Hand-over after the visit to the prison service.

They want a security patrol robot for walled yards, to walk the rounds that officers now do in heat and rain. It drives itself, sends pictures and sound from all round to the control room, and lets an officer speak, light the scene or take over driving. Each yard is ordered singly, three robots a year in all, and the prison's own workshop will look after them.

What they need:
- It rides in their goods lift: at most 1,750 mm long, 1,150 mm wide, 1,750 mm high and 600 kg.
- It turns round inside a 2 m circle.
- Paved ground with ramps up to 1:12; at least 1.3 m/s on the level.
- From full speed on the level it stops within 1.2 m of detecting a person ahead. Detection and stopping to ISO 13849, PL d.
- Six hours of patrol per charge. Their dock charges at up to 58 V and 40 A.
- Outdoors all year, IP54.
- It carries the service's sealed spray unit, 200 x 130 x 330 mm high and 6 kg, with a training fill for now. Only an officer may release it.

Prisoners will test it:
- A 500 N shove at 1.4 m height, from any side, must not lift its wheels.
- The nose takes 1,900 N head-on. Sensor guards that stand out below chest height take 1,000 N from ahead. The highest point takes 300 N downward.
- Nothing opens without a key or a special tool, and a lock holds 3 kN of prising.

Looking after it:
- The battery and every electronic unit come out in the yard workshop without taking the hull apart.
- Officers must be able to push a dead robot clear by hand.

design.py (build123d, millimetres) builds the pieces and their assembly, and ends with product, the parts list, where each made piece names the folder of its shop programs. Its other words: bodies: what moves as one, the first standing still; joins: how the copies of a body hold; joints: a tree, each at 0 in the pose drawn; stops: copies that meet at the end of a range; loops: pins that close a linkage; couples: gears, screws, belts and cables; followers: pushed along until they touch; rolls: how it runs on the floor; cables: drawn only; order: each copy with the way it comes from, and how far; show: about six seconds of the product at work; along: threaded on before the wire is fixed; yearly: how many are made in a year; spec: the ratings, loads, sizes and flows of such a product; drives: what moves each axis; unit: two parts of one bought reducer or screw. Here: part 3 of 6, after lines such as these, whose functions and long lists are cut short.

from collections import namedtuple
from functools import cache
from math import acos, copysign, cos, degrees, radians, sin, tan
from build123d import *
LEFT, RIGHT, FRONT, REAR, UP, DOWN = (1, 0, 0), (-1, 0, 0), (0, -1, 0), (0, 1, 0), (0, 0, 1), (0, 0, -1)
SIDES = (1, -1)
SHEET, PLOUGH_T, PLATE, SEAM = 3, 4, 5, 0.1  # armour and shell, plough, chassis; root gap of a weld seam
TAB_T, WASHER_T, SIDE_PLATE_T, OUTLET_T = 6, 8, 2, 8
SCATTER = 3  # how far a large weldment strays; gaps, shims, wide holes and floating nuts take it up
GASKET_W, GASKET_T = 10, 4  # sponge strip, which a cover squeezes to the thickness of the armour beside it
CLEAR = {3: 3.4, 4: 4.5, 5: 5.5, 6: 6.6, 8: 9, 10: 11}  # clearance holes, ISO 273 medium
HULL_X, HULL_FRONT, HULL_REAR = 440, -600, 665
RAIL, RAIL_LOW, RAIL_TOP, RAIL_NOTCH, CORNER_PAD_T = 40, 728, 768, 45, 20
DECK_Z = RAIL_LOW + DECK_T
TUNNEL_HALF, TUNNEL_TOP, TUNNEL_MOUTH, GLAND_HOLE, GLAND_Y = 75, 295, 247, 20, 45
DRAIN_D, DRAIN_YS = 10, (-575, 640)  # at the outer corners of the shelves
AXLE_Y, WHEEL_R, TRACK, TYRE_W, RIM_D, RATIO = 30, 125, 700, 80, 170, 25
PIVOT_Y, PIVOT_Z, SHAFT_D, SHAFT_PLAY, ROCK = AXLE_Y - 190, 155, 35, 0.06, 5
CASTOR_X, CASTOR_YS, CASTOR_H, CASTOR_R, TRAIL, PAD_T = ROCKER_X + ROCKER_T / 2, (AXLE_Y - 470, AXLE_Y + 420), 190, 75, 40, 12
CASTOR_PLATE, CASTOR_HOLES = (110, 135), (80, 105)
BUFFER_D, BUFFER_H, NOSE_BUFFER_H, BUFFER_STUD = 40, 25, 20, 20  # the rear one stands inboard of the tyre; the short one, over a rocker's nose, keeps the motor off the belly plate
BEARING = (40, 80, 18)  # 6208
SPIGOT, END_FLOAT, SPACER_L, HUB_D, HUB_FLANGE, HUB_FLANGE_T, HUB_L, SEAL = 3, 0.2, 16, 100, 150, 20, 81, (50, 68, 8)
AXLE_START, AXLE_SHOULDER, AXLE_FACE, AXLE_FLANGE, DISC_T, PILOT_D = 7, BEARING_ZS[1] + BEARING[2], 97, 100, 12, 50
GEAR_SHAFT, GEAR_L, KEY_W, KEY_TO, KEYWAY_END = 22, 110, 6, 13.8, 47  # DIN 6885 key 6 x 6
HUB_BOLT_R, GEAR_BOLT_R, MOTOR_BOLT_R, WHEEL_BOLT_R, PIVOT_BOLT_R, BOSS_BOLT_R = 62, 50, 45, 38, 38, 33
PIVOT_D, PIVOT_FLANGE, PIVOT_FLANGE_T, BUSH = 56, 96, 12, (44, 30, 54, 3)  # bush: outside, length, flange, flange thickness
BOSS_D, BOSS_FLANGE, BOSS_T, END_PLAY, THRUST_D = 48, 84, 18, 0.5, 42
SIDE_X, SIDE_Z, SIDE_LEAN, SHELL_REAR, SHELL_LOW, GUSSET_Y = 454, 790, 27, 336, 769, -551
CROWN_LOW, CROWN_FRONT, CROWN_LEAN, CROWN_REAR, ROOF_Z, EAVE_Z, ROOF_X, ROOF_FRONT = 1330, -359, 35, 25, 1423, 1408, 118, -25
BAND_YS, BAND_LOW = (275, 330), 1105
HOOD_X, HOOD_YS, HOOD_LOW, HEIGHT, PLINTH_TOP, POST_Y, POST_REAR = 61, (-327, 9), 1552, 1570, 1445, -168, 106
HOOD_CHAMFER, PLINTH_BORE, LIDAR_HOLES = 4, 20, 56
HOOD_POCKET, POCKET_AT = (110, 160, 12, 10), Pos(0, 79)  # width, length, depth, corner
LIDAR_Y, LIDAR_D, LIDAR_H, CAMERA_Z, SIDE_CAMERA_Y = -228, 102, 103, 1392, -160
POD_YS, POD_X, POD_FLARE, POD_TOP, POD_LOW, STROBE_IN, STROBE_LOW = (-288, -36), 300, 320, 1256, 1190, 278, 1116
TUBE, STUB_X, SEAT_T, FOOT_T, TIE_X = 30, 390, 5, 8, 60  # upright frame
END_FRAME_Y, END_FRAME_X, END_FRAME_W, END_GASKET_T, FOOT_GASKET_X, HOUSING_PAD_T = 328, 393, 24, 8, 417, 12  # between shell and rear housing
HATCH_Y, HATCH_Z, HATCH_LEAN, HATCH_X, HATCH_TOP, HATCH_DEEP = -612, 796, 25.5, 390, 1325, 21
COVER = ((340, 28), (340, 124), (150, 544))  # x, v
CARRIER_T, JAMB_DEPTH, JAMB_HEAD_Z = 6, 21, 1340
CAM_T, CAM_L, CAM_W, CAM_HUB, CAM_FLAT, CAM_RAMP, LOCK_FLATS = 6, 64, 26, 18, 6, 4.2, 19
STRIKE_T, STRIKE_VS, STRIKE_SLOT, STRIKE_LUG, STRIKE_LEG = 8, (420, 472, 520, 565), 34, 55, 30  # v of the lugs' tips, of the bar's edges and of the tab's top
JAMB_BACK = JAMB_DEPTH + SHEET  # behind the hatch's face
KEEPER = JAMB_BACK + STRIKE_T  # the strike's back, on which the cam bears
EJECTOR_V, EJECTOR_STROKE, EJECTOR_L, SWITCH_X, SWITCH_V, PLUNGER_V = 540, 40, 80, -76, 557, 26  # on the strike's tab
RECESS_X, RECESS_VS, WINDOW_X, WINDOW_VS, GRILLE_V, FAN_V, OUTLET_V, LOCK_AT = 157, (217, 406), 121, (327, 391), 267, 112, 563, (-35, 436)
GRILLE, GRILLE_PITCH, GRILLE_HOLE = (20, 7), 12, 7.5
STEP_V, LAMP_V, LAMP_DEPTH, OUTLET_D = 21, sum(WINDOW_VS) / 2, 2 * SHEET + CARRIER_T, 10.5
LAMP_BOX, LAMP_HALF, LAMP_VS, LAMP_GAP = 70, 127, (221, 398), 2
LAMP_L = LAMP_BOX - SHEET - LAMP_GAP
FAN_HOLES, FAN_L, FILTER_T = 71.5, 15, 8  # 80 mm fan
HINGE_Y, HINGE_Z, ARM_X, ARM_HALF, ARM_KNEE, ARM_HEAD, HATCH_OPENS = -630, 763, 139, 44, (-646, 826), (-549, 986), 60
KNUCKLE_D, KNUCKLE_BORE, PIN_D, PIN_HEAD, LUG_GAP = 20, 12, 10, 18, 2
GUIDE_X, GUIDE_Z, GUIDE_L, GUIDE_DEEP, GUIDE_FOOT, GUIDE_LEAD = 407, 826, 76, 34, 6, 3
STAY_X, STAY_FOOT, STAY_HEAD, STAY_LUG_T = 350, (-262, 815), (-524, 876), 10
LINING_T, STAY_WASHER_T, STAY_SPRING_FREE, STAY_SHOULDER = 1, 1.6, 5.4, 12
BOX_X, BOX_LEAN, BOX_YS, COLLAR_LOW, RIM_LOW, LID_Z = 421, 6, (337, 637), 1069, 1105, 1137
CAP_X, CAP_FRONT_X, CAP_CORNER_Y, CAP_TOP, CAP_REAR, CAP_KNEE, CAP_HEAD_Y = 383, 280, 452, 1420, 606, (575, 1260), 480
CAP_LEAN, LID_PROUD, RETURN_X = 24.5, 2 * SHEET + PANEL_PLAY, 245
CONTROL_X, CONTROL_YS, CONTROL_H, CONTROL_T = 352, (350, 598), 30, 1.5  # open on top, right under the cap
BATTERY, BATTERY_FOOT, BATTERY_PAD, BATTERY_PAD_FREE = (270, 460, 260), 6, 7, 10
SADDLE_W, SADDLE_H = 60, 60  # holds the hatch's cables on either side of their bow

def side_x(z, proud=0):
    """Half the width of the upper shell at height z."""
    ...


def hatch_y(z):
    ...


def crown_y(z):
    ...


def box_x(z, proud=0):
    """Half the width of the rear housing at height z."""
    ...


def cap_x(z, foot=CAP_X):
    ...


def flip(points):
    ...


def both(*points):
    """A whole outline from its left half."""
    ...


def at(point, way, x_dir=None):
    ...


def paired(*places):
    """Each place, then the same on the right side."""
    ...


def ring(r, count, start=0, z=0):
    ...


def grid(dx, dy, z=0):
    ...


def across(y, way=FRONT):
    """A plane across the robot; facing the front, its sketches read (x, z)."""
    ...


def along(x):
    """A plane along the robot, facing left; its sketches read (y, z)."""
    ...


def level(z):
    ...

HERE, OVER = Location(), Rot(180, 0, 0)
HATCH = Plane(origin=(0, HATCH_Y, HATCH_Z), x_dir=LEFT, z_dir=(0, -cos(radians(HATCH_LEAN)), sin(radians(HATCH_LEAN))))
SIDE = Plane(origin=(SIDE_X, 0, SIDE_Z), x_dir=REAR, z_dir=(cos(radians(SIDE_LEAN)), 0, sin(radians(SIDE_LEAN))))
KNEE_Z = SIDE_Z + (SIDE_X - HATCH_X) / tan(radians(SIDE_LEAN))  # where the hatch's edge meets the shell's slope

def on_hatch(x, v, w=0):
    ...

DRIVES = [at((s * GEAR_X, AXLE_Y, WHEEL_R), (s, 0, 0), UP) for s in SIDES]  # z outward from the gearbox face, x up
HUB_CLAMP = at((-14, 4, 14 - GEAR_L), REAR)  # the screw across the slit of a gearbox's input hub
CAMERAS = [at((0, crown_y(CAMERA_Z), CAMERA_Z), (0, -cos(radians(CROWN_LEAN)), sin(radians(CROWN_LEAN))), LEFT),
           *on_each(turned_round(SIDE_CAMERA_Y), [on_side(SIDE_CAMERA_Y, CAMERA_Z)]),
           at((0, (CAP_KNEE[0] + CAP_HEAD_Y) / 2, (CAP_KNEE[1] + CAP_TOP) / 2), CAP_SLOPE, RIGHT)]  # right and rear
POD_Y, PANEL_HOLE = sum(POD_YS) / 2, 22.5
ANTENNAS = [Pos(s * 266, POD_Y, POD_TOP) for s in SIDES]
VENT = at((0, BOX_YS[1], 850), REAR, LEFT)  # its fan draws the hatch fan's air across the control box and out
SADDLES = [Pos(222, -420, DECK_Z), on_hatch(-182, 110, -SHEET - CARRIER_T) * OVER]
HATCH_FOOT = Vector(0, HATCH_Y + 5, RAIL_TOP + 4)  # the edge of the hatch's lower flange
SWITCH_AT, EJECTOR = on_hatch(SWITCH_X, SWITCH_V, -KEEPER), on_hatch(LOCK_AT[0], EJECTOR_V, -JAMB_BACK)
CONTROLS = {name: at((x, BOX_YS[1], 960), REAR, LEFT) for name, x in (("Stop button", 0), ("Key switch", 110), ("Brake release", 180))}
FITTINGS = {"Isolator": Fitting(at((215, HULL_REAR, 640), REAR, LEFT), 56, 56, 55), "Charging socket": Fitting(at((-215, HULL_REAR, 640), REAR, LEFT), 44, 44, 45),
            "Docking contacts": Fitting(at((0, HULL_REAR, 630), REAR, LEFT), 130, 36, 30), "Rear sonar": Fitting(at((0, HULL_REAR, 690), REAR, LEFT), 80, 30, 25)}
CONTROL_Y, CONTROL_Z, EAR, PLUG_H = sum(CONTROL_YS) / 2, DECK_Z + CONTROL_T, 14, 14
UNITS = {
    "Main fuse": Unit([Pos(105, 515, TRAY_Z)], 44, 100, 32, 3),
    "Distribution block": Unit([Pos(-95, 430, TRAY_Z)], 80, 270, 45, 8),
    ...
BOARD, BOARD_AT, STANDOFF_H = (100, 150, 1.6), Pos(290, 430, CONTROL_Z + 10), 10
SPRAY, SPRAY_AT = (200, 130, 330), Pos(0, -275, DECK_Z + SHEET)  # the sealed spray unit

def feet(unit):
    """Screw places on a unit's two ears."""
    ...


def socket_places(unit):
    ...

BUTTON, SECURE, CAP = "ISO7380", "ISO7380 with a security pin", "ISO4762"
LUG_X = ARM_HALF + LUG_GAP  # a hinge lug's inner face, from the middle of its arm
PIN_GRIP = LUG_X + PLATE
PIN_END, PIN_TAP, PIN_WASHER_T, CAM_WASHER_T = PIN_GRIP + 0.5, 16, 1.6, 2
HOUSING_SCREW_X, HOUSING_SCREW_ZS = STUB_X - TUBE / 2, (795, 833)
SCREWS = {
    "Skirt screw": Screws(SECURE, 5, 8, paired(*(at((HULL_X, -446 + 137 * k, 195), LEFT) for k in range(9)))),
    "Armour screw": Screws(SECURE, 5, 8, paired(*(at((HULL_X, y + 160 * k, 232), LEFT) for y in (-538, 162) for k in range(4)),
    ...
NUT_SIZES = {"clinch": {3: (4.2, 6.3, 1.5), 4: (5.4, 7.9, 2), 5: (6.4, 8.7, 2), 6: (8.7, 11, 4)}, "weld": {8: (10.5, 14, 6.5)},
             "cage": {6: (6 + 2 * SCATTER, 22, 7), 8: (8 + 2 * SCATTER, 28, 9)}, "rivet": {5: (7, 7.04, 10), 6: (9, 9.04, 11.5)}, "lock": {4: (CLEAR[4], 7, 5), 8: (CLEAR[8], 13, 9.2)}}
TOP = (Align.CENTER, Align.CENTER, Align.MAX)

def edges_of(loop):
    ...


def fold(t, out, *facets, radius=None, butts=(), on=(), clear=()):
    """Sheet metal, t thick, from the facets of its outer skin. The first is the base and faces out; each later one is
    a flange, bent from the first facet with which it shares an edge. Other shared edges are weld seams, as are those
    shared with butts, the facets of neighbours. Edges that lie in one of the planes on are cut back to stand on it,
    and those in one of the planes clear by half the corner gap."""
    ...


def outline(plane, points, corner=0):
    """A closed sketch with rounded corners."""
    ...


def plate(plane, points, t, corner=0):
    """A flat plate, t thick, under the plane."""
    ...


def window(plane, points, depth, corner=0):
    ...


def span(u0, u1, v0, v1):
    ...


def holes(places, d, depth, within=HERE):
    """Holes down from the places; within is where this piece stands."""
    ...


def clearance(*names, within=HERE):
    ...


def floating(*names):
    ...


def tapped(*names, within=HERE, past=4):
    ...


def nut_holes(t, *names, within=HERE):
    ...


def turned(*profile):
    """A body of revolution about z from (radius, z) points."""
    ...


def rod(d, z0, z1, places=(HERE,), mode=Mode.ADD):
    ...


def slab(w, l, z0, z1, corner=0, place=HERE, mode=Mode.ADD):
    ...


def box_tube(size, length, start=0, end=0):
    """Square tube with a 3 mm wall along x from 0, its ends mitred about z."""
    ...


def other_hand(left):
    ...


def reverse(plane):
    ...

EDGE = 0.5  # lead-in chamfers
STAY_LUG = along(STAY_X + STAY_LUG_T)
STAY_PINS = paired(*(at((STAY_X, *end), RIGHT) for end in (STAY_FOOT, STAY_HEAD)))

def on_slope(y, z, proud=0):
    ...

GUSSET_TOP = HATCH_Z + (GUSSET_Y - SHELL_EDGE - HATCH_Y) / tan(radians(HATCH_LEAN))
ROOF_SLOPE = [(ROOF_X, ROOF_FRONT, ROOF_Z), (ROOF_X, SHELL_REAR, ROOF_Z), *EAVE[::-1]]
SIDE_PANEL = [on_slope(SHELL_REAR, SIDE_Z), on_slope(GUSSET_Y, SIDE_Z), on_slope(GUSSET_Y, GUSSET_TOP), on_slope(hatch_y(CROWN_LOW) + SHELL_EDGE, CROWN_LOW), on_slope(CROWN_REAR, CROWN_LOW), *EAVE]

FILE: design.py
def camera_holes():
    for place in CAMERAS:
        slab(30, 28, -SHEET, 0, 3, place * Pos(0, 2), Mode.SUBTRACT)
    nut_holes(SHEET, "Camera nut")


def make_crown():
    low, front = CROWN_LOW + 0.6, crown_y(ROOF_Z)
    flank = [on_slope(front, ROOF_Z), on_slope(ROOF_FRONT, ROOF_Z), on_slope(ROOF_FRONT, EAVE_Z), on_slope(CROWN_REAR - 1, low), on_slope(crown_y(low), low)]
    with BuildPart() as part:
        fold(SHEET, UP, both(*flank[:2]), both(flank[0], flank[-1]), flank, flip(flank))
        camera_holes()
        clearance("Hood screw", "Lidar screw")
        holes([Pos(0, LIDAR_Y, ROOF_Z)], PLINTH_BORE, SHEET)
    return part.part


def make_roof():
    with BuildPart() as part:
        fold(SHEET, UP, both(*ROOF_SLOPE[:2]), ROOF_SLOPE, flip(ROOF_SLOPE), butts=[SIDE_PANEL, flip(SIDE_PANEL)])
        clearance("Hood screw")
        floating("Roof screw")
    return part.part


def make_seam_band():
    """Covers the joint of side panels and roof at the shell's rear edge."""
    top = ROOF_Z + SHEET
    leg = [on_slope(y, z, SHEET) for y, z in ((BAND_YS[0], top), (BAND_YS[1], top), (BAND_YS[1], BAND_LOW), (BAND_YS[0] + 25, BAND_LOW))]
    with BuildPart() as part:
        fold(SHEET, UP, both(*leg[:2]), leg, flip(leg))
        floating("Roof screw")
    return part.part


def make_side_plate():
    with BuildPart() as part:
        plate(SIDE.offset(SIDE_PLATE_T), [(-412, 26), (296, 26), (270, 249), (-334, 249)], SIDE_PLATE_T, 5)
        clearance("Side plate screw")
    return part.part


GUSSET, GUIDE_IN = across(GUSSET_Y), HATCH_X + SCATTER  # the hatch hangs on the chassis, its guides on the shell
JAMB_X = GUIDE_IN - 1


def make_shell_gusset():
    """Closes the shell's lower corner beside the hatch."""
    inside = SHEET + SEAM / 4
    with BuildPart() as part:
        plate(GUSSET, [(GUIDE_IN, SHELL_LOW), (HULL_X - 4, SHELL_LOW), (side_x(SIDE_Z, -inside) - 0.6, SIDE_Z), (side_x(SIDE_Z + 2, -inside), SIDE_Z + 2),
                       (side_x(GUSSET_TOP - 6, -inside), GUSSET_TOP - 6), (GUIDE_IN, GUSSET_TOP - 6)], TAB_T)
        tapped("Guide screw", "Guide foot screw")
    return part.part


def shell_arch(x, inset, top):
    """Half of a line that runs up from the waist rail at x, then inset under the shell's skin to the height top."""
    return [(x, SHELL_LOW), (x, SIDE_Z + (side_x(SIDE_Z, -inset) - x) / tan(radians(SIDE_LEAN))), (side_x(top, -inset), top)]


def make_end_frame():
    """Closes the shell's rear corners, and carries the gasket for rear housing and cap."""
    inside, eave = SHEET + SEAM, EAVE_Z - SHEET
    skin = [(HULL_X - 4, SHELL_LOW), (side_x(SIDE_Z, -inside) - 0.6, SIDE_Z), (side_x(SIDE_Z + 2, -inside), SIDE_Z + 2), (side_x(eave, -inside), eave), (ROOF_X - SHEET, ROOF_Z - inside)]
    with BuildPart() as part:
        plate(across(END_FRAME_Y), both(*shell_arch(END_FRAME_X, END_FRAME_W, ROOF_Z - 32)[::-1], *skin), SHEET)
    return part.part


def make_end_gasket():
    """Drawn at its free thickness: rear housing and cap squeeze it by a quarter."""
    x, inset, top = END_FRAME_X + 3, END_FRAME_W - 6, ROOF_Z - 26
    with BuildPart() as part:
        plate(across(END_FRAME_Y + SHEET), both(*shell_arch(x, inset, top)[::-1], *shell_arch(x + GASKET_W, inset - GASKET_W, top + GASKET_W)), END_GASKET_T)
    return part.part


def make_hatch_guide():
    """Leads the hatch home between the gussets."""
    x, front, foot = GUIDE_IN, GUSSET_Y - GUIDE_DEEP, GUSSET_Y - GUIDE_FOOT
    with BuildPart() as part:
        plate(level(GUIDE_Z + GUIDE_L / 2), [(x, GUSSET_Y), (x, front + GUIDE_LEAD), (x + GUIDE_LEAD, front), (GUIDE_X, front), (GUIDE_X, foot), (GUIDE_X + 12, foot), (GUIDE_X + 12, GUSSET_Y)], GUIDE_L)
        clearance("Guide screw", "Guide foot screw")
    return part.part


def hatch_v(z, depth):
    return (z - HATCH_Z + depth * sin(radians(HATCH_LEAN))) / cos(radians(HATCH_LEAN))


def hatch_outline(depth, inset, v0, v1):
    """The hatch's shape at this depth behind its face, drawn in by inset from the shell's skin."""
    z1 = on_hatch(0, v1, -depth).position.Z
    knee = SIDE_Z + (side_x(SIDE_Z, -inset) - HATCH_X + inset) / tan(radians(SIDE_LEAN))
    return both((HATCH_X - inset, v0), (HATCH_X - inset, hatch_v(knee, depth)), (side_x(z1, -inset), v1))


JAMB, JAMB_FOOT = HATCH.offset(-JAMB_DEPTH), -15


def make_hatch_jamb():
    """Carries the seal, and behind its cross bar the strike."""
    depth, top = JAMB_DEPTH, 615
    shoulder = GUSSET_TOP - 2
    half = [(JAMB_X, JAMB_FOOT), (JAMB_X, hatch_v(shoulder, depth)), (side_x(shoulder, -SHEET - 0.1), hatch_v(shoulder, depth)), (side_x(on_hatch(0, top, -depth).position.Z, -SHEET - 0.1), top)]
    with BuildPart() as part:
        plate(JAMB, both(*half), SHEET)
        window(JAMB, hatch_outline(depth, 24, 17, STRIKE_VS[1]), SHEET, 10)
        window(JAMB, both(*((side_x(on_hatch(0, v, -depth).position.Z, -24), v) for v in (STRIKE_VS[2], 571))), SHEET, 10)
        clearance("Strike screw")
    return part.part


def strike_x(v):
    """Half the strike's width at v: it keeps clear of the jamb's welds."""
    return side_x(on_hatch(0, v, -JAMB_BACK).position.Z, -SHEET - PLATE)


def make_lock_strike():
    """Steel. The cam turns behind its two lugs, and its legs bear on the jamb's stiles: 3 kN of prising stress it to about 200 MPa."""
    (tip, low, high, top), x = STRIKE_VS, LOCK_AT[0]
    leg = [(strike_x(high), high), (strike_x(tip), tip), (strike_x(tip) - STRIKE_LEG, tip), (strike_x(low) - STRIKE_LEG, low)]
    lug = [(STRIKE_SLOT / 2 + STRIKE_LUG, low), (STRIKE_SLOT / 2 + STRIKE_LUG / 2, tip), (STRIKE_SLOT / 2, tip), (STRIKE_SLOT / 2, low)]
    tab = span(SWITCH_X - 20, x + 20, high, top)
    with BuildPart() as part:
        plate(HATCH.offset(-JAMB_BACK), [*leg, *((x + u, v) for u, v in both(*lug)), *flip(leg)[::-1], tab[0], *tab[:0:-1]], STRIKE_T, 3)
        tapped("Strike screw", "Switch screw")
        holes([EJECTOR], PANEL_HOLE, STRIKE_T)
        holes([SWITCH_AT * Pos(0, -PLUNGER_V, STRIKE_T)], 9, STRIKE_T)
    return part.part


STRIKE_TUBE_V = STRIKE_VS[1] + 2 + TUBE / 2
STRIKE_TUBE_L = 2 * round(strike_x(STRIKE_VS[2]))


def make_strike_tube():
    """Stitched on behind the strike's bar, against bending and twist."""
    with BuildPart() as part:
        box_tube(TUBE, STRIKE_TUBE_L)
    return part.part


def make_sill_rib():
    """Stands on edge behind the jamb's sill, against the push of the seal."""
    with BuildPart() as part:
        slab(2 * (HATCH_X - SHEET - 2), TAB_T, -JAMB_BACK - 20, -JAMB_BACK, place=on_hatch(0, 8))
    return part.part


def make_jamb_head():
    """Shuts the room above the hatch, from the jamb to the crown."""
    front = crown_y(JAMB_HEAD_Z) + (SHEET + SEAM) / cos(radians(CROWN_LEAN))
    rear = hatch_y(JAMB_HEAD_Z - SHEET) + JAMB_DEPTH / cos(radians(HATCH_LEAN))
    x = side_x(JAMB_HEAD_Z, -SHEET - SEAM)
    with BuildPart() as part:
        plate(level(JAMB_HEAD_Z), span(-x, x, front, rear), SHEET)
    return part.part


def make_jamb_cheek():
    """Shuts the corner between the jamb and a gusset."""
    foot, rear = on_hatch(0, JAMB_FOOT, -JAMB_BACK).position, GUSSET_Y + TAB_T
    with BuildPart() as part:
        plate(along(JAMB_X), [(foot.Y, foot.Z), (foot.Y, SHELL_LOW), (rear, SHELL_LOW), (rear, foot.Z + (rear - foot.Y) / tan(radians(HATCH_LEAN)))], SHEET)
    return part.part


def make_lamp_pod():
    """Shelf for an antenna, and hood over a strobe."""
    root, low = side_x(POD_TOP), SIDE_Z + (SIDE_X - STROBE_IN + 1) / tan(radians(SIDE_LEAN))
    section = [(root, POD_TOP), (POD_X, POD_TOP), (POD_FLARE, POD_LOW), (STROBE_IN - 1, POD_LOW), (STROBE_IN - 1, low)]
    ends = [[(x, y, z) for x, z in section] for y in POD_YS]
    with BuildPart() as part:
        fold(SHEET, UP, [*ends[0][:2], *ends[1][1::-1]], [*ends[0][1:3], *ends[1][2:0:-1]], *ends, on=[SIDE])
        holes(ANTENNAS[:1], PANEL_HOLE, SHEET)
    return part.part


def make_lidar_plinth():
    with BuildPart() as part:
        slab(2 * HOOD_X, 2 * HOOD_X - 4, 0, PLINTH_TOP - ROOF_Z)
        rod(PLINTH_BORE, 0, PLINTH_TOP - ROOF_Z, mode=Mode.SUBTRACT)
        clearance("Lidar screw", within=Pos(0, LIDAR_Y, ROOF_Z))
    return part.part


def make_lidar_hood():
    with BuildPart() as part:
        slab(2 * HOOD_X, HOOD_YS[1] - HOOD_YS[0], 0, HEIGHT - HOOD_LOW)
        chamfer(part.edges().group_by(Axis.Z)[-1], HOOD_CHAMFER)
        slab(*HOOD_POCKET[:2], 0, *HOOD_POCKET[2:], POCKET_AT, Mode.SUBTRACT)  # leaves a rim thin enough to weld to the cheeks
    return part.part


POST = [(POST_Y, HOOD_LOW), (POST_Y, ROOF_Z), (POST_REAR, ROOF_Z), (HOOD_YS[1], HOOD_LOW)]


def make_hood_post():
    x = HOOD_X - 1 - SHEET
    with BuildPart() as part:
        fold(PLATE, DOWN, *(both((x, *POST[a]), (x, *POST[b])) for a, b in ((1, 2), (0, 1), (2, 3))), radius=7, on=[reverse(level(HOOD_LOW))])
        nut_holes(PLATE, "Hood nut")
    return part.part


def make_hood_cheek():
    with BuildPart() as part:
        plate(along(HOOD_X - 1), POST, SHEET)
    return part.part


# ---------------------------------------------------------------- front hatch

CARRIER = HATCH.offset(-SHEET)
LOCK, OUTLET, STEP_CABLE = on_hatch(*LOCK_AT), on_hatch(0, OUTLET_V), on_hatch(0, STEP_V)


def lock_hole(depth):
    """A double D for the flats of the lock's barrel."""
    with BuildSketch(Plane(LOCK)) as sketch:
        Circle(PANEL_HOLE / 2)
        Rectangle(LOCK_FLATS + 0.4, 2 * PANEL_HOLE, mode=Mode.INTERSECT)
    extrude(sketch.sketch, depth, dir=-HATCH.z_dir, mode=Mode.SUBTRACT)


def step_camera_slot(depth):
    """Passes the camera's socket."""
    slab(18, 9, -depth, 0, 4, STEP_CABLE, Mode.SUBTRACT)


def make_hatch_frame():
    low, knee, top = ((x, hatch_y(z), z) for x, z in ((HATCH_X, HATCH_Z), (HATCH_X, KNEE_Z), (side_x(HATCH_TOP), HATCH_TOP)))
    knee_back = (HATCH_X, knee[1] + HATCH_DEEP, KNEE_Z)
    upright = [low, knee, knee_back, (HATCH_X, hatch_y(HATCH_Z - 8) + HATCH_DEEP, HATCH_Z - 8)]
    sloping = [knee, top, on_slope(hatch_y(HATCH_TOP - 9) + HATCH_DEEP, HATCH_TOP - 9), knee_back]
    with BuildPart() as part:
        fold(SHEET, HATCH.z_dir, both(low, knee, top), both(low, HATCH_FOOT + (HATCH_X, 0, 0)), upright, flip(upright), sloping, flip(sloping))
        window(HATCH, both(*COVER), SHEET, 6)
        clearance("Outlet screw", "Step camera screw")
        nut_holes(SHEET, "Step nut")
        holes([OUTLET], OUTLET_D, SHEET)
        step_camera_slot(SHEET)
    return part.part


def make_hatch_carrier():
    """Welded behind the frame; everything on the hatch is fixed to it."""
    with BuildPart() as part:
        plate(CARRIER, hatch_outline(SHEET, 8, 4, 583), CARRIER_T, 5)
        window(CARRIER, span(-RECESS_X, RECESS_X, *RECESS_VS), CARRIER_T, 5)
        window(CARRIER, span(-37, 37, FAN_V - 37, FAN_V + 37), CARRIER_T, 28)
        clearance("Fan screw")
        tapped("Arm screw", "Outlet screw", "Step camera screw", "Saddle screw")
        nut_holes(CARRIER_T, "Cover nut")
        holes([OUTLET], OUTLET_D, SHEET + CARRIER_T)
        lock_hole(SHEET + CARRIER_T)
        step_camera_slot(SHEET + CARRIER_T)
    return part.part


def air_holes(place):
    holes([place * Pos(10 * i, 10 * j) for i in range(-3, 4) for j in range(-3, 4) if abs(i * j) < 9], 6.5, SHEET)


def make_hatch_cover():
    gap = 1.5
    (x0, v0), (x1, v1), (x2, v2) = COVER
    with BuildPart() as part:
        plate(HATCH, both((x0 - gap, v0 + gap), (x1 - gap, v1), (x2 - gap, v2 - gap)), SHEET, 5)
        window(HATCH, span(-RECESS_X, RECESS_X, *RECESS_VS), SHEET, 5)
        air_holes(on_hatch(0, FAN_V))
        clearance("Cover screw", "Arm screw", "Fan screw")
        lock_hole(SHEET)
    return part.part


def make_lamp_plate():
    face = HATCH.offset(SHEET - LAMP_DEPTH)
    with BuildPart() as part:
        plate(face, span(-RECESS_X - 12, RECESS_X + 12, RECESS_VS[0] - 12, RECESS_VS[1] + 12), SHEET, 6)
        window(face, span(-WINDOW_X, WINDOW_X, *WINDOW_VS), SHEET, 6)
        with Locations(face.location * Pos(0, GRILLE_V)), GridLocations(GRILLE_PITCH, GRILLE_PITCH, *GRILLE):
            Cylinder(GRILLE_HOLE / 2, SHEET, align=TOP, mode=Mode.SUBTRACT)
        clearance("Lamp plate screw")
    return part.part


def make_lamp_box():
    """Holds floodlight and loudspeaker against the foam behind the lamp plate."""
    (v0, v1), x = LAMP_VS, LAMP_HALF + 1 + SHEET
    path = [(x, -LAMP_DEPTH - LAMP_BOX), (x, -LAMP_DEPTH - SHEET), (RECESS_X, -LAMP_DEPTH - SHEET)]
    low, high = ([tuple(on_hatch(x, v, w).position) for x, w in path] for v in (v0, v1))
    wall, foot = ([low[k], low[k + 1], high[k + 1], high[k]] for k in (0, 1))
    with BuildPart() as part:
        fold(SHEET, -HATCH.z_dir, both(low[0], high[0]), wall, flip(wall), foot, flip(foot))
        nut_holes(SHEET, "Lamp nut")
        clearance("Lamp box screw")
        holes([on_hatch(0, v, SHEET - LAMP_DEPTH - LAMP_BOX) for v in (GRILLE_V, LAMP_V)], 18, SHEET)
    return part.part


ARM_TOP_V = 213

def make_hatch_arm():
    """An upper rib: it carries the hinge knuckle at its foot."""
    foot = RAIL_TOP - 1
    heel, toe = (tuple(on_hatch(0, v, SHEET).position)[1:] for v in (ARM_TOP_V, 0))
    flank = [(ARM_HALF, *p) for p in (ARM_KNEE, ARM_HEAD, heel, toe, (toe[0], foot), (ARM_KNEE[0], foot))]
    with BuildPart() as part:
        fold(SHEET, FRONT, both(*flank[:2]), flank, flip(flank), both(*flank[1:3]), both(flank[0], flank[-1]), on=[HATCH.offset(SHEET)])
        rod(KNUCKLE_D + 0.2, -ARM_HALF, ARM_HALF, [at((0, HINGE_Y, HINGE_Z), LEFT)], Mode.SUBTRACT)
    return part.part


def make_arm_flange():
    with BuildPart() as part:
        plate(HATCH.offset(SHEET), span(-ARM_HALF - 13, ARM_HALF + 13, 0, ARM_TOP_V + 2), SHEET, 4)
        clearance("Arm screw", within=Pos(ARM_X, 0))
    return part.part


def make_hinge_knuckle():
    with BuildPart() as part:
        rod(KNUCKLE_D, -ARM_HALF, ARM_HALF)
        rod(KNUCKLE_BORE, -ARM_HALF, ARM_HALF, mode=Mode.SUBTRACT)
        chamfer(part.edges().filter_by(GeomType.CIRCLE), EDGE)
    return part.part


@cache
def make_hinge_lug_left():
    x, z0, z1 = ARM_X + LUG_X, RAIL_LOW + 3, RAIL_TOP
    foot = [(x, HULL_FRONT, z0), (x, HULL_FRONT, z1), (x + 43, HULL_FRONT, z1), (x + 43, HULL_FRONT, z0)]
    leg = [*foot[:2], (x, HINGE_Y, z1), (x, HINGE_Y - 4, HINGE_Z - 13), (x, HULL_FRONT - 18, z0)]
    pin = at((x, HINGE_Y, HINGE_Z), LEFT)
    with BuildPart() as part:
        fold(PLATE, REAR, foot, leg)
        rod(28, 0, PLATE, [pin])
        rod(PIN_D + 0.2, 0, PLATE, [pin], Mode.SUBTRACT)
        clearance("Hinge screw")
    return part.part


def make_hinge_lug_right():
    return other_hand(make_hinge_lug_left())


PIN_HEAD_T, SPANNER_HOLE = 4, 2.5
SPANNER_HOLES = ring(6.5, 2, 0, -PIN_GRIP - PIN_HEAD_T)


def make_hinge_pin():
    """A security screw in its end keeps it in, while a pin spanner holds its head."""
    r, head, back = PIN_D / 2 - 0.025, PIN_HEAD / 2, -PIN_GRIP - PIN_HEAD_T
    with BuildPart() as part:
        turned((0, back), (head, back), (head, -PIN_GRIP), (r, -PIN_GRIP), (r, PIN_END - EDGE), (r - EDGE, PIN_END), (0, PIN_END))
        holes([Pos(0, 0, PIN_END)], 6, PIN_TAP)
        rod(SPANNER_HOLE, 0, PIN_HEAD_T, SPANNER_HOLES, Mode.SUBTRACT)
    return part.part


def make_outlet_plate():
    with BuildPart() as part:
        slab(66, 30, 0, OUTLET_T, 5)
        rod(OUTLET_D, 0, OUTLET_T, mode=Mode.SUBTRACT)
        clearance("Outlet screw", within=OUTLET)
    return part.part


def make_stay_head_lug():
    head = HATCH.to_local_coords(Vector(0, *STAY_HEAD))
    corners = [on_hatch(0, head.Y + dv, w).position for dv, w in ((-22, -SHEET - CARRIER_T), (22, -SHEET - CARRIER_T), (11, head.Z - 11), (-11, head.Z - 11))]
    with BuildPart() as part:
        plate(STAY_LUG, [(p.Y, p.Z) for p in corners], STAY_LUG_T)
        holes([STAY_PINS[1]], 6, STAY_LUG_T)
    return part.part


HINGE_AT, STAY_WAY = Vector(0, HINGE_Y, HINGE_Z), Vector(0, *STAY_FOOT) - Vector(0, *STAY_HEAD)
STAY_MIDDLE, STAY_WASHER_Z = STAY_X - LINING_T - PLATE / 2, 2 * LINING_T + PLATE
STAYS = [at((s * STAY_MIDDLE, *STAY_HEAD), LEFT, STAY_WAY) for s in SIDES]
STAY_OPEN = (HINGE_AT + (Vector(0, *STAY_HEAD) - HINGE_AT).rotate(Axis.X, HATCH_OPENS) - Vector(0, *STAY_FOOT)).length


def make_stay():
    """It slides between the linings on its foot pin, and the open hatch hangs on the end of its slot."""
    bore = 8.3
    with BuildPart() as part:
        with BuildSketch():
            SlotCenterPoint((STAY_OPEN / 2, 0), (0, 0), 24)
            SlotCenterPoint(((STAY_WAY.length + STAY_OPEN) / 2, 0), (STAY_OPEN - 0.15, 0), bore, mode=Mode.SUBTRACT)
            SlotCenterPoint((STAY_WAY.length, 0), (STAY_WAY.length - 5, 0), bore, mode=Mode.SUBTRACT)
            Circle(bore / 2, mode=Mode.SUBTRACT)
        extrude(amount=PLATE / 2, both=True)
    return part.part


# ---------------------------------------------------------------- rear housing and cap

def wrap(proud, z0, z1, inner):
    """Rear wall, sides and front returns of the housing, proud of its skin."""
    y0, y1 = BOX_YS[0] - proud, BOX_YS[1] + proud
    side = [(box_x(z, proud), y, z) for y, z in ((y1, z0), (y1, z1), (y0, z1), (y0, z0))]
    front = [*side[2:], (inner, y0, z0), (inner, y0, z1)]
    return both(*side[:2]), side, flip(side), front, flip(front)


LID_LOW = LID_Z - SHEET
DRIVER_HOLES, DRIVER_HOLE = paired(*(at((HOUSING_SCREW_X, BOX_YS[1], z), REAR) for z in HOUSING_SCREW_ZS)), 14  # in line with the front screws


def make_rear_housing():
    low = RAIL_TOP + SHEET
    facets = wrap(0, low, LID_LOW, RETURN_X)
    with BuildPart() as part:
        fold(SHEET, REAR, *facets, both(facets[1][0], (box_x(low), HULL_REAR, low)))
        clearance("Housing screw", "Housing front screw", "Vent screw")
        air_holes(VENT)
        nut_holes(SHEET, "Lid nut")
        holes(CONTROLS.values(), PANEL_HOLE, SHEET)
        holes(DRIVER_HOLES, DRIVER_HOLE, SHEET)
    return part.part


def make_foot_gasket():
    """On a side rail, under the housing's wall; drawn at its free thickness."""
    with BuildPart() as part:
        plate(level(RAIL_TOP + GASKET_T), span(-GASKET_W, GASKET_W, END_FRAME_Y + SHEET, BOX_YS[1] - 7), GASKET_T)
    return part.part


def make_switch_tab():
    with BuildPart() as part:
        slab(30, 40, 0, PLATE, 3)
        rod(10, 0, PLATE, mode=Mode.SUBTRACT)
    return part.part


def make_rear_collar():
    with BuildPart() as part:
        fold(SHEET, REAR, *wrap(SHEET, COLLAR_LOW, LID_LOW - 4, side_x(COLLAR_LOW) + 2))
        clearance("Lid screw")
    return part.part


def make_lid_tab():
    x, y = box_x(LID_LOW, -SHEET), BOX_YS[0] + SHEET
    with BuildPart() as part:
        plate(level(LID_LOW), [(x - 4, y), (x, y + 4), (x, y + 50), (x - 14, y + 50), (x - 42, y + 22), (x - 42, y)], TAB_T)
        nut_holes(TAB_T, "Lid tab nut")
    return part.part


def make_rear_lid():
    """Its rim goes over the collar with play all round."""
    rear, side, _, front, _ = wrap(LID_PROUD, RIM_LOW, LID_Z, side_x(RIM_LOW, SHEET) + 2)
    inner, y = CAP_FRONT_X - 10, BOX_YS[0]
    top = both(side[1], side[2], front[3], *((*p, LID_Z) for p in ((front[3][0], y), (RETURN_X, y), (RETURN_X, y + 15), (inner, y + 40), (inner, CAP_REAR - 20))))
    with BuildPart() as part:
        fold(SHEET, UP, top, rear, side, flip(side), front, flip(front))
        for name in ("Lid screw", "Lid tab screw"):
            holes(SCREWS[name].places, CLEAR[6], SHEET)  # wide, for the scatter of two weldments
    return part.part


CAP_Y = BOX_YS[0] + SHEET
CAP_EDGE = [(cap_x(CAP_TOP, CAP_FRONT_X), CAP_Y, CAP_TOP), (cap_x(CAP_TOP), CAP_CORNER_Y, CAP_TOP), (cap_x(CAP_TOP), CAP_HEAD_Y, CAP_TOP), (cap_x(CAP_KNEE[1]), *CAP_KNEE),
            (CAP_X, CAP_REAR, LID_Z), (CAP_X, CAP_CORNER_Y, LID_Z), (CAP_FRONT_X, CAP_Y, LID_Z)]
CAP_BACK = [both(*CAP_EDGE[:3]), both(*CAP_EDGE[2:4]), both(*CAP_EDGE[3:5])]
CAP_CHEEK = [CAP_EDGE[1:6], [*CAP_EDGE[:2], *CAP_EDGE[5:]]]
CAP_SEATS = [level(LID_Z), across(CAP_Y, REAR)]


def make_cap_back():
    with BuildPart() as part:
        fold(SHEET, UP, *CAP_BACK, butts=[*CAP_CHEEK, *map(flip, CAP_CHEEK)], on=CAP_SEATS)
        camera_holes()
        nut_holes(SHEET, "Cap nut")
    return part.part


@cache
def make_cap_cheek_left():
    with BuildPart() as part:
        fold(SHEET, LEFT, *CAP_CHEEK, butts=CAP_BACK, on=CAP_SEATS)
    return part.part


def make_cap_cheek_right():
    return other_hand(make_cap_cheek_left())


def make_cap_front():
    face = across(BOX_YS[0])
    with BuildPart() as part:
        plate(face, both((CAP_FRONT_X, LID_Z), (CAP_EDGE[0][0], CAP_TOP)), SHEET)
        window(face, both((CAP_FRONT_X - 35, LID_Z - 20), (CAP_EDGE[0][0] - 28, CAP_TOP - 35)), SHEET, 10)
    return part.part


# ---------------------------------------------------------------- control box and spray holder

def tray(x, y0, y1, z, rim):
    """Base at z, and four walls that reach to rim."""
    base = [(x, y0, z), (x, y1, z), (-x, y1, z), (-x, y0, z)]
    return [base, *([a, b, (*b[:2], rim), (*a[:2], rim)] for a, b in edges_of(base))]


def make_control_box():
    """The cap is its lid: with that off, every plug, fuse and screw is in sight from above, and each unit lifts straight out."""
    with BuildPart() as part:
        fold(CONTROL_T, DOWN, *tray(CONTROL_X, *CONTROL_YS, DECK_Z, DECK_Z + CONTROL_H))
        clearance("Control unit screw")
        holes(SCREWS["Board screw"].places, 4.2, STANDOFF_H + 6)
    return part.part


def make_cable_saddle():
    """The hatch's cables are tied down on its top."""
    path = [(-27, SHEET), (0, SHEET), (0, SADDLE_H), (27, SADDLE_H)]
    with BuildPart() as part:
        fold(SHEET, UP, *(both((SADDLE_W / 2, *a), (SADDLE_W / 2, *b)) for a, b in zip(path, path[1:])))
        clearance("Saddle screw", within=SADDLES[0])
    return part.part


def make_spray_holder():
    """Tray that seats the sealed spray unit on the deck."""
    x, y = SPRAY[0] / 2 + 28, SPRAY_AT.position.Y
    base, *walls = tray(x, y - SPRAY[1] / 2 - 12, y + SPRAY[1] / 2 + 12, DECK_Z, DECK_Z + 40)
    with BuildPart() as part:
        fold(SHEET, DOWN, base, *walls)
        clearance("Spray unit screw")
    return part.part


# ---------------------------------------------------------------- standard parts

HEADS = {BUTTON: {3: (5.7, 1.65, 2), 4: (7.6, 2.2, 2.5), 5: (9.5, 2.75, 3), 6: (10.5, 3.3, 4), 8: (14, 4.4, 5)},
         CAP: {3: (5.5, 3, 2.5), 4: (7, 4, 3), 5: (8.5, 5, 4), 6: (10, 6, 5), 8: (13, 8, 6), 10: (16, 10, 8)}}  # head, its height, key
HEADS[SECURE] = HEADS[BUTTON]


def hexagon(flats, z0, z1, mode=Mode.ADD):
    with BuildSketch(level(z0)) as sketch:
        RegularPolygon(flats / 2, 6, major_radius=False)
    extrude(sketch.sketch, z1 - z0, mode=mode)


@cache
def make_screw(standard, d, length):
    head, high, key = HEADS[standard][d]
    crown = [(head / 2, 0.15 * high), (0.43 * head, 0.55 * high), (0.62 * key, high)] if standard != CAP else [(head / 2, 0.9 * high), (0.45 * head, high)]
    with BuildPart() as part:
        turned((0, -length), (d / 2, -length), (d / 2, 0), (head / 2, 0), *crown, (0, high))
        hexagon(key, 0.4 * high, high, Mode.SUBTRACT)
        if standard == SECURE:
            rod(0.35 * key, 0.4 * high, 0.95 * high)
    return part.part


@cache
def make_nut(kind, d):
    hole, body, high = NUT_SIZES[kind][d]
    with BuildPart() as part:
        if kind == "clinch":
            rod(hole, -0.9, 0)
            rod(body, 0, high)
        elif kind == "weld":
            rod(hole - 0.1, -0.9, 0)
            hexagon(body, 0, high)
        elif kind == "cage":
            slab(body, body, 0, high, 2)  # cage and floating nut as one
        elif kind == "rivet":
            rod(body, -high, 0)  # without the bulb that forms behind the wall
        else:
            hexagon(body, 0, 0.65 * high)
            rod(0.9 * body, 0, high)
        rod(d, -high, high, mode=Mode.SUBTRACT)
    return part.part


def make_wear_stud():
    with BuildPart() as part:
        rod(8, -18, 0)
    return part.part


def make_edge_guard(w, l, corner, t):
    """A channel pushed over the edge of an opening in a wall under z = 0."""
    with BuildPart() as part:
        slab(w + 10, l + 10, -t - 1.5, 1.5, corner + 5)
        slab(w + 12, l + 12, -t, 0, mode=Mode.SUBTRACT)
        slab(w, l, -t, 0, corner)
        slab(w - 3, l - 3, -t - 1.5, 1.5, corner - 1.5, mode=Mode.SUBTRACT)
    return part.part


def make_set_screw():
    with BuildPart() as part:
        rod(8, -25, 0)
        hexagon(4, -4, 0, Mode.SUBTRACT)
    return part.part


def make_standoff():
    with BuildPart() as part:
        turned((1.5, 0), (2.17, 0), (2.17, STANDOFF_H + CONTROL_T), (1.5, STANDOFF_H + CONTROL_T))
    return part.part


def make_washer(bore, outside, t):
    with BuildPart() as part:
        rod(outside, 0, t)
        rod(bore, 0, t, mode=Mode.SUBTRACT)
    return part.part


def make_blanking_plug():
    with BuildPart() as part:
        turned((0, 1.5), (DRIVER_HOLE / 2 + 2, 1), (DRIVER_HOLE / 2 + 2, 0), (DRIVER_HOLE / 2 + 0.1, 0), (DRIVER_HOLE / 2 + 0.1, -8), (0, -8))
    return part.part


def make_hinge_bush():
    with BuildPart() as part:
        turned((PIN_D / 2 + 0.02, -10), (6.02, -10), (6.02, 0), (9, 0), (9, 1.5), (PIN_D / 2 + 0.02, 1.5))
    return part.part


def make_gland(d):
    """Snaps into the tunnel's roof; its nut squeezes a split insert onto one cable, d across."""
    r = GLAND_HOLE / 2
    with BuildPart() as part:
        turned((d / 2, -7), (r - 1, -7), (r + 0.6, -SHEET), (r, -SHEET), (r, 0), (r + 4, 0), (r + 4, 3), (r, 3), (r, 18), (d / 2 + 2, 22), (d / 2, 22))
        hexagon(24, 7, 16)
        rod(d, 0, 22, mode=Mode.SUBTRACT)
    return part.part


def make_drain_valve():
    """Pushed in from below; its slit lets water out and none in."""
    r = DRAIN_D / 2 + 0.1
    with BuildPart() as part:
        turned((0, 7), (2, 7), (r, 2), (r + 2, 2), (r + 2, 0), (r, 0), (r, -PLATE), (r - 2, -PLATE), (r - 2, 1), (0, 5))
    return part.part


def make_cable_bush(hole, length, bore):
    """Drawn at its free size: the hole squeezes its wall by an eighth."""
    r = hole / 2 + (hole - bore) / 14
    with BuildPart() as part:
        turned((bore / 2, -length), (hole / 2 - 0.5, -length), (r, 1 - length), (r, 0), (hole / 2 + 2, 0), (hole / 2 + 2, 2), (bore / 2, 2))
    return part.part


def make_panel_nut():
    with BuildPart() as part:
        hexagon(27, 0, 4)
        rod(22, 0, 4, mode=Mode.SUBTRACT)
    return part.part


# ---------------------------------------------------------------- bought running gear

def make_hub_bearing_inner():
    with BuildPart() as part:
        turned((BEARING[0] / 2, 0), (26, 0), (26, BEARING[2]), (BEARING[0] / 2, BEARING[2]))
    return part.part


def make_hub_bearing_outer():
    """With its balls and seals."""
    wide = BEARING[2]
    with BuildPart() as part:
        turned((26.05, 0.5), (33.5, 0.5), (33.5, 0), (BEARING[1] / 2, 0), (BEARING[1] / 2, wide), (33.5, wide), (33.5, wide - 0.5), (26.05, wide - 0.5))
    return part.part


def make_axle_nut():
    with BuildPart() as part:
        turned((BEARING[0] / 2, 0), (29, 0), (29, 6), (25, 9), (BEARING[0] / 2, 9))
        for place in ring(29, 4):
            slab(5, 6, 0, 9, place=place, mode=Mode.SUBTRACT)
    return part.part


def make_hub_seal():
    lip, outer = SEAL[0] / 2, SEAL[1] / 2 + 0.15
    with BuildPart() as part:
        turned((outer, 0), (outer, SEAL[2]), (lip + 1, SEAL[2]), (lip, 3), (lip + 2, 1), (lip + 3, 6), (outer - 2, 6), (outer - 2, 0))
    return part.part


def make_hub_plug():
    with BuildPart() as part:
        barbs = [point for z in (-1, -4, -7) for point in ((14.2, z), (15.08, z), (15.08, z - 1), (14.2, z - 2.5))]
        turned((0, 2), (18, 2), (18, 0), (14.2, 0), *barbs, (12.5, -9.5), (12.5, 0), (0, 0))
    return part.part


def make_tyre():
    """Its steel band is sold 0.5 smaller than the rim's seat, and is drawn as stretched on it."""
    half = TYRE_W / 2
    with BuildPart() as part:
        turned((RIM_D / 2, -half), (WHEEL_R - 6, -half), (WHEEL_R, 6 - half), (WHEEL_R, half - 6), (WHEEL_R - 6, half), (RIM_D / 2, half))
    return part.part


def make_pivot_bush():
    """Pressed in on a sizing mandrel, which leaves its bore at 35 H7."""
    outer, length, flange, thick = BUSH
    with BuildPart() as part:
        turned((SHAFT_D / 2 + 0.01, thick - length), (outer / 2 + 0.03, thick - length), (outer / 2 + 0.03, 0), (flange / 2, 0), (flange / 2, thick), (SHAFT_D / 2 + 0.01, thick))
    return part.part


def make_pivot_seal():
    """A V-ring; its lip runs on a bush's flange at z = 0. It is drawn unstretched, and the lip unbent."""
    r = THRUST_D / 2 - 0.5
    with BuildPart() as part:
        turned((r, 7), (r + 4, 7), (r + 5, 3), (r + 1.5, 2.5), (r + 5.3, 0.5), (r + 4.6, -0.4), (r, 2))
    return part.part


def make_buffer(height):
    with BuildPart() as part:
        turned((0, -height), (BUFFER_D / 2, -height), (BUFFER_D / 2, 0), (4, 0), (4, BUFFER_STUD), (0, BUFFER_STUD))
    return part.part


# Gearbox and motor lie along z, inward from the gearbox's face. Motor face: 80 square, spigot 70, shaft 19, four holes on 90.
MOTOR_L, BRAKE_L, ENCODER_L, MOTOR_SHAFT = 90, 35, 20, 19
MOTOR_END = -GEAR_L - MOTOR_L
MOTOR_PLUG, ENCODER_PLUG = at((40, 0, MOTOR_END + 30), LEFT), at((30, 0, MOTOR_END - BRAKE_L - ENCODER_L / 2), LEFT)
BRAKE_PLUG = at((37, 0, MOTOR_END - 24), LEFT)  # for the brake supply, beside the drive's own feed


def plug(places, d=12):
    """Keyed sockets with their plugs in."""
    rod(d, -2, PLUG_H, places)
    for place in places:
        slab(3, 3, -2, PLUG_H - 5, place=place * Pos(d / 2, 0))


def make_gearbox_case():
    with BuildPart() as part:
        slab(90, 90, -10, 0, 14, Rot(0, 0, 45))
        rod(BEARING[1] - 0.04, 25 - GEAR_L, SPIGOT)
        slab(80, 80, -GEAR_L, 25 - GEAR_L, 8)
        rod(GEAR_SHAFT + 8.2, -12, SPIGOT, mode=Mode.SUBTRACT)
        rod(62, -48, -12, mode=Mode.SUBTRACT)
        rod(40.2, -GEAR_L, -48, mode=Mode.SUBTRACT)
        rod(70.04, -GEAR_L, 4 - GEAR_L, mode=Mode.SUBTRACT)
        clearance("Gearbox bolt", within=DRIVES[0])
        tapped("Motor bolt", within=DRIVES[0])
        rod(9, 0, 40, [HUB_CLAMP], Mode.SUBTRACT)  # way for the key
    return part.part


def make_gearbox_output():
    """Planet carrier and keyed shaft."""
    with BuildPart() as part:
        rod(60, -47.8, -12.2)
        rod(GEAR_SHAFT + 8, -12.2, SPIGOT)
        rod(GEAR_SHAFT - 0.02, SPIGOT, SPIGOT + 40)
        slab(KEY_TO - 0.3, KEY_W - 0.02, AXLE_START + 3, AXLE_START + 31, place=Pos((KEY_TO - 0.3) / 2, 0))
    return part.part


def make_gearbox_input():
    """Sun shaft with the keyed clamping hub that grips the motor's shaft."""
    with BuildPart() as part:
        rod(40, 6 - GEAR_L, -48.2)
        rod(MOTOR_SHAFT, 6 - GEAR_L, 36 - GEAR_L, mode=Mode.SUBTRACT)
        slab(12.3, KEY_W, 6 - GEAR_L, 36 - GEAR_L, place=Pos(6.15, 0), mode=Mode.SUBTRACT)
        slab(22, 1.5, 6 - GEAR_L, 36 - GEAR_L, place=Pos(-11, 0), mode=Mode.SUBTRACT)  # slit
        for d, z0, z1 in ((7.6, 0, 20), (CLEAR[4], -4, 0), (4, -25, -4)):
            rod(d, z0, z1, [HUB_CLAMP], Mode.SUBTRACT)
    return part.part


def make_motor_stator():
    with BuildPart() as part:
        slab(80, 80, MOTOR_END, -GEAR_L, 8)
        rod(70, -GEAR_L, 3 - GEAR_L)
        for place in ring(MOTOR_BOLT_R + 6, 4, 45):
            slab(26, 40, MOTOR_END, -GEAR_L - 8, place=place, mode=Mode.SUBTRACT)
        rod(45, MOTOR_END + 10, -GEAR_L - 12, mode=Mode.SUBTRACT)
        rod(MOTOR_SHAFT + 0.1, MOTOR_END, 3 - GEAR_L, mode=Mode.SUBTRACT)
        clearance("Motor bolt", within=DRIVES[0])
        plug([MOTOR_PLUG], 22)
    return part.part


def make_motor_rotor():
    with BuildPart() as part:
        rod(MOTOR_SHAFT, MOTOR_END - BRAKE_L - 10, 35 - GEAR_L)
        rod(44, MOTOR_END + 10.2, -GEAR_L - 12.2)
        rod(56, MOTOR_END - 16, MOTOR_END - 10)  # brake disc
        slab(12, KEY_W - 0.02, 9 - GEAR_L, 33 - GEAR_L, place=Pos(6, 0))
    return part.part


def make_motor_brake():
    with BuildPart() as part:
        rod(74, MOTOR_END - BRAKE_L, MOTOR_END)
        rod(58, MOTOR_END - 16.2, MOTOR_END - 9.8, mode=Mode.SUBTRACT)
        rod(MOTOR_SHAFT + 2, MOTOR_END - BRAKE_L, MOTOR_END, mode=Mode.SUBTRACT)
        plug([BRAKE_PLUG], 10)
    return part.part


def make_motor_encoder():
    end = MOTOR_END - BRAKE_L
    with BuildPart() as part:
        rod(60, end - ENCODER_L, end)
        rod(MOTOR_SHAFT + 2, end - 11, end, mode=Mode.SUBTRACT)
        plug([ENCODER_PLUG], 14)
    return part.part


CASTOR_AXLE = at((0, TRAIL, CASTOR_R - CASTOR_H), LEFT, UP)


def make_castor_plate():
    with BuildPart() as part:
        slab(*CASTOR_PLATE, -6, 0, 10)
        turned((0, -6), (44, -6), (44, -12), (12, -12), (12, -24.1), (20, -24.1), (20, -30), (0, -30))  # race and king pin
        holes(grid(*CASTOR_HOLES), CLEAR[10], 6)
    return part.part


def make_castor_fork():
    z = CASTOR_R - CASTOR_H
    with BuildPart() as part:
        turned((12.05, -12.1), (44, -12.1), (44, -24), (12.05, -24))
        for x in (33, -27):
            plate(along(x), [(-28, -20), (28, -20), (TRAIL + 20, z), (TRAIL + 10, z - 17), (TRAIL - 14, z - 14)], 6)
        rod(20, -33, 33, [CASTOR_AXLE])
    return part.part


def make_castor_wheel():
    with BuildPart() as part:
        half = [(10.05, 26.8), (22, 26.8), (24, 8), (54, 8), (56, 25), (CASTOR_R - 4, 25), (CASTOR_R, 20)]
        turned(*half, *((r, -z) for r, z in half[::-1]))
    return part.part


# ---------------------------------------------------------------- bought electrics

BATTERY_PLUGS = [at((x, BATTERY[1] / 2, 205), REAR) for x in (112, 78, -110, -78)]  # plus, minus, management, charge enable


def make_battery():
    w, l, h = BATTERY
    with BuildPart() as part:
        slab(w, l, 0, h, 10)
        slab(w + 38, 420, 0, BATTERY_FOOT, 8)
        for s in SIDES:
            slab(120, 20, h - 14, h, 8, Pos(0, s * 130), Mode.SUBTRACT)  # grips
        slab(120, 40, 135, 165, place=Pos(0, l / 2), mode=Mode.SUBTRACT)  # grip to draw it out by
        plug(BATTERY_PLUGS, 22)
    return part.part


def make_battery_pad():
    """Drawn at its free thickness."""
    with BuildPart() as part:
        slab(200, 100, 0, BATTERY_PAD_FREE, 4)
    return part.part


@cache
def make_unit(name):
    """A cased unit with two ears, a row of sockets on top and, if it is wide, cooling ribs."""
    unit = UNITS[name]
    with BuildPart() as part:
        slab(unit.width, unit.length + 2 * EAR, 0, SHEET, 3)
        slab(unit.width, unit.length, 0, unit.height, 4)
        for x in range(22, unit.width // 2 - 8, 10):
            for s in SIDES:
                slab(5, unit.length, unit.height - 10, unit.height, place=Pos(s * x, 0), mode=Mode.SUBTRACT)
        plug(socket_places(unit), 11 if unit.places[0].position.Z == CONTROL_Z else 14)
        holes(feet(unit), CLEAR[4], SHEET)
    return part.part


def make_fitting(name):
    """A flanged fitting of the rear wall, with its sockets at the back."""
    f = FITTINGS[name]
    with BuildPart() as part:
        slab(f.width + 30, f.height + 14, 0, 4, 6)
        slab(f.width, f.height, -f.depth, 0, 4)
        if name == "Isolator":
            rod(44, 4, 10)
            rod(24, 10, 16)
            slab(2, 10, 8, 16, mode=Mode.SUBTRACT)  # key slot
        elif name == "Charging socket":
            rod(38, -20, 4, mode=Mode.SUBTRACT)
            rod(5, -22, -2, ring(10, 3))  # pins
            clearance("Socket cap screw", within=f.place)
        else:
            rod(24, 4, 8, [Pos(s * f.width / 4, 0) for s in SIDES])
        plug(fitting_plugs(name), 14)
        clearance("Fitting screw", within=f.place)
    return part.part


def fitting_plugs(name):
    return [Pos(x, 0, -FITTINGS[name].depth) * OVER for x in ((14, -14) if name == "Isolator" else (0,))]


CONTROL_DEPTH = 40


def make_control(name):
    """A button or key switch for a 22 mm hole."""
    heads = [(15, 0), (15, 10), (10, 10), (10, 18), (20, 18), (20, 26), (14, 32)] if name == "Stop button" else [(14.5, 0), (14.5, 8), (9, 14)]
    with BuildPart() as part:
        turned((0, -CONTROL_DEPTH), (9, -CONTROL_DEPTH), (9, -14), (11, -14), (11, 0), *heads, (0, heads[-1][1]))
        if name != "Stop button":
            slab(2, 9, 8, 14, mode=Mode.SUBTRACT)  # key slot
    return part.part


def make_fan():
    with BuildPart() as part:
        slab(80, 80, -FAN_L, 0, 4)
        rod(76, 3 - FAN_L, 0, mode=Mode.SUBTRACT)
        for place in ring(0, 4, 45):
            with Locations(place * Pos(0, 0, -FAN_L)):
                Cylinder(38, 3, arc_size=75, align=None, mode=Mode.SUBTRACT)
        rod(34, -FAN_L, -1)
        for place in ring(26, 7, 0, -6):
            slab(20, 18, -0.6, 0.6, place=place * Rot(25, 0, 0))
        holes(grid(FAN_HOLES, FAN_HOLES), CLEAR[4], FAN_L)
    return part.part


def make_fan_filter():
    """Frame and finger grid; the mat inside it isn't drawn."""
    with BuildPart() as part:
        slab(82, 82, -FILTER_T, 0, 4)
        slab(74, 74, 2 - FILTER_T, 0, 24, mode=Mode.SUBTRACT)
        for k in range(-3, 4):
            slab(7, 70 - 3 * k * k, -FILTER_T, 0, place=Pos(9 * k, 0), mode=Mode.SUBTRACT)
        holes(grid(FAN_HOLES, FAN_HOLES), CLEAR[4], FILTER_T)
    return part.part


def make_loudspeaker():
    with BuildPart() as part:
        lamp_case(2 * (GRILLE_V - LAMP_VS[0]))
        loft([outline(level(z), span(-x, x, -y, y), 8) for x, y, z in ((116, 38, 0), (30, 14, -45))], mode=Mode.SUBTRACT)  # horn
    return part.part


def lamp_case(height):
    """A rim that bears on the foam, and a body with two threads and a socket at its back."""
    slab(2 * LAMP_HALF, height, -8, 0, 6)
    slab(240, height - 6, -LAMP_L, 0, 10)
    holes([Pos(s * 80, 0, -LAMP_L) * OVER for s in SIDES], 5, 10)
    plug([Pos(0, 0, -LAMP_L) * OVER])


def make_lamp_foam():
    """Drawn at its free thickness: floodlight and loudspeaker squeeze it by a third."""
    back = HATCH.offset(-LAMP_DEPTH)
    with BuildPart() as part:
        plate(back, span(-LAMP_HALF - 1, LAMP_HALF + 1, LAMP_VS[0] - 5, LAMP_VS[1] + 5), LAMP_GAP + 1)
        window(back, span(-WINDOW_X, WINDOW_X, *WINDOW_VS), LAMP_GAP + 1, 6)
        window(back, span(-118, 118, GRILLE_V - 40, GRILLE_V + 40), LAMP_GAP + 1, 3)
    return part.part


def make_tamper_switch():
    """Its plunger reaches through strike and jamb; it is drawn as the shut hatch holds it, 3 into a travel of 6."""
    with BuildPart() as part:
        slab(32, 46, -14, 0, 3, Pos(0, -14))
        rod(7, 0, KEEPER - SHEET - CARRIER_T - 0.05, [Pos(0, -PLUNGER_V)])
        holes([Pos(s * 11, 0) for s in SIDES], CLEAR[3], 14)
        plug([SWITCH_PLUG], 9)
    return part.part


EJECTOR_TIP = JAMB_BACK - SHEET - CARRIER_T  # on the shut hatch


def make_ejector_barrel():
    """A gas spring in a threaded barrel; its collar lies on the strike."""
    with BuildPart() as part:
        turned((0, -EJECTOR_L), (9, -EJECTOR_L), (9, -14), (11, -14), (11, 0), (14, 0), (14, 4), (3.05, 4), (3.05, 0), (6.05, 0), (6.05, -EJECTOR_STROKE - 8), (0, -EJECTOR_STROKE - 8))
    return part.part
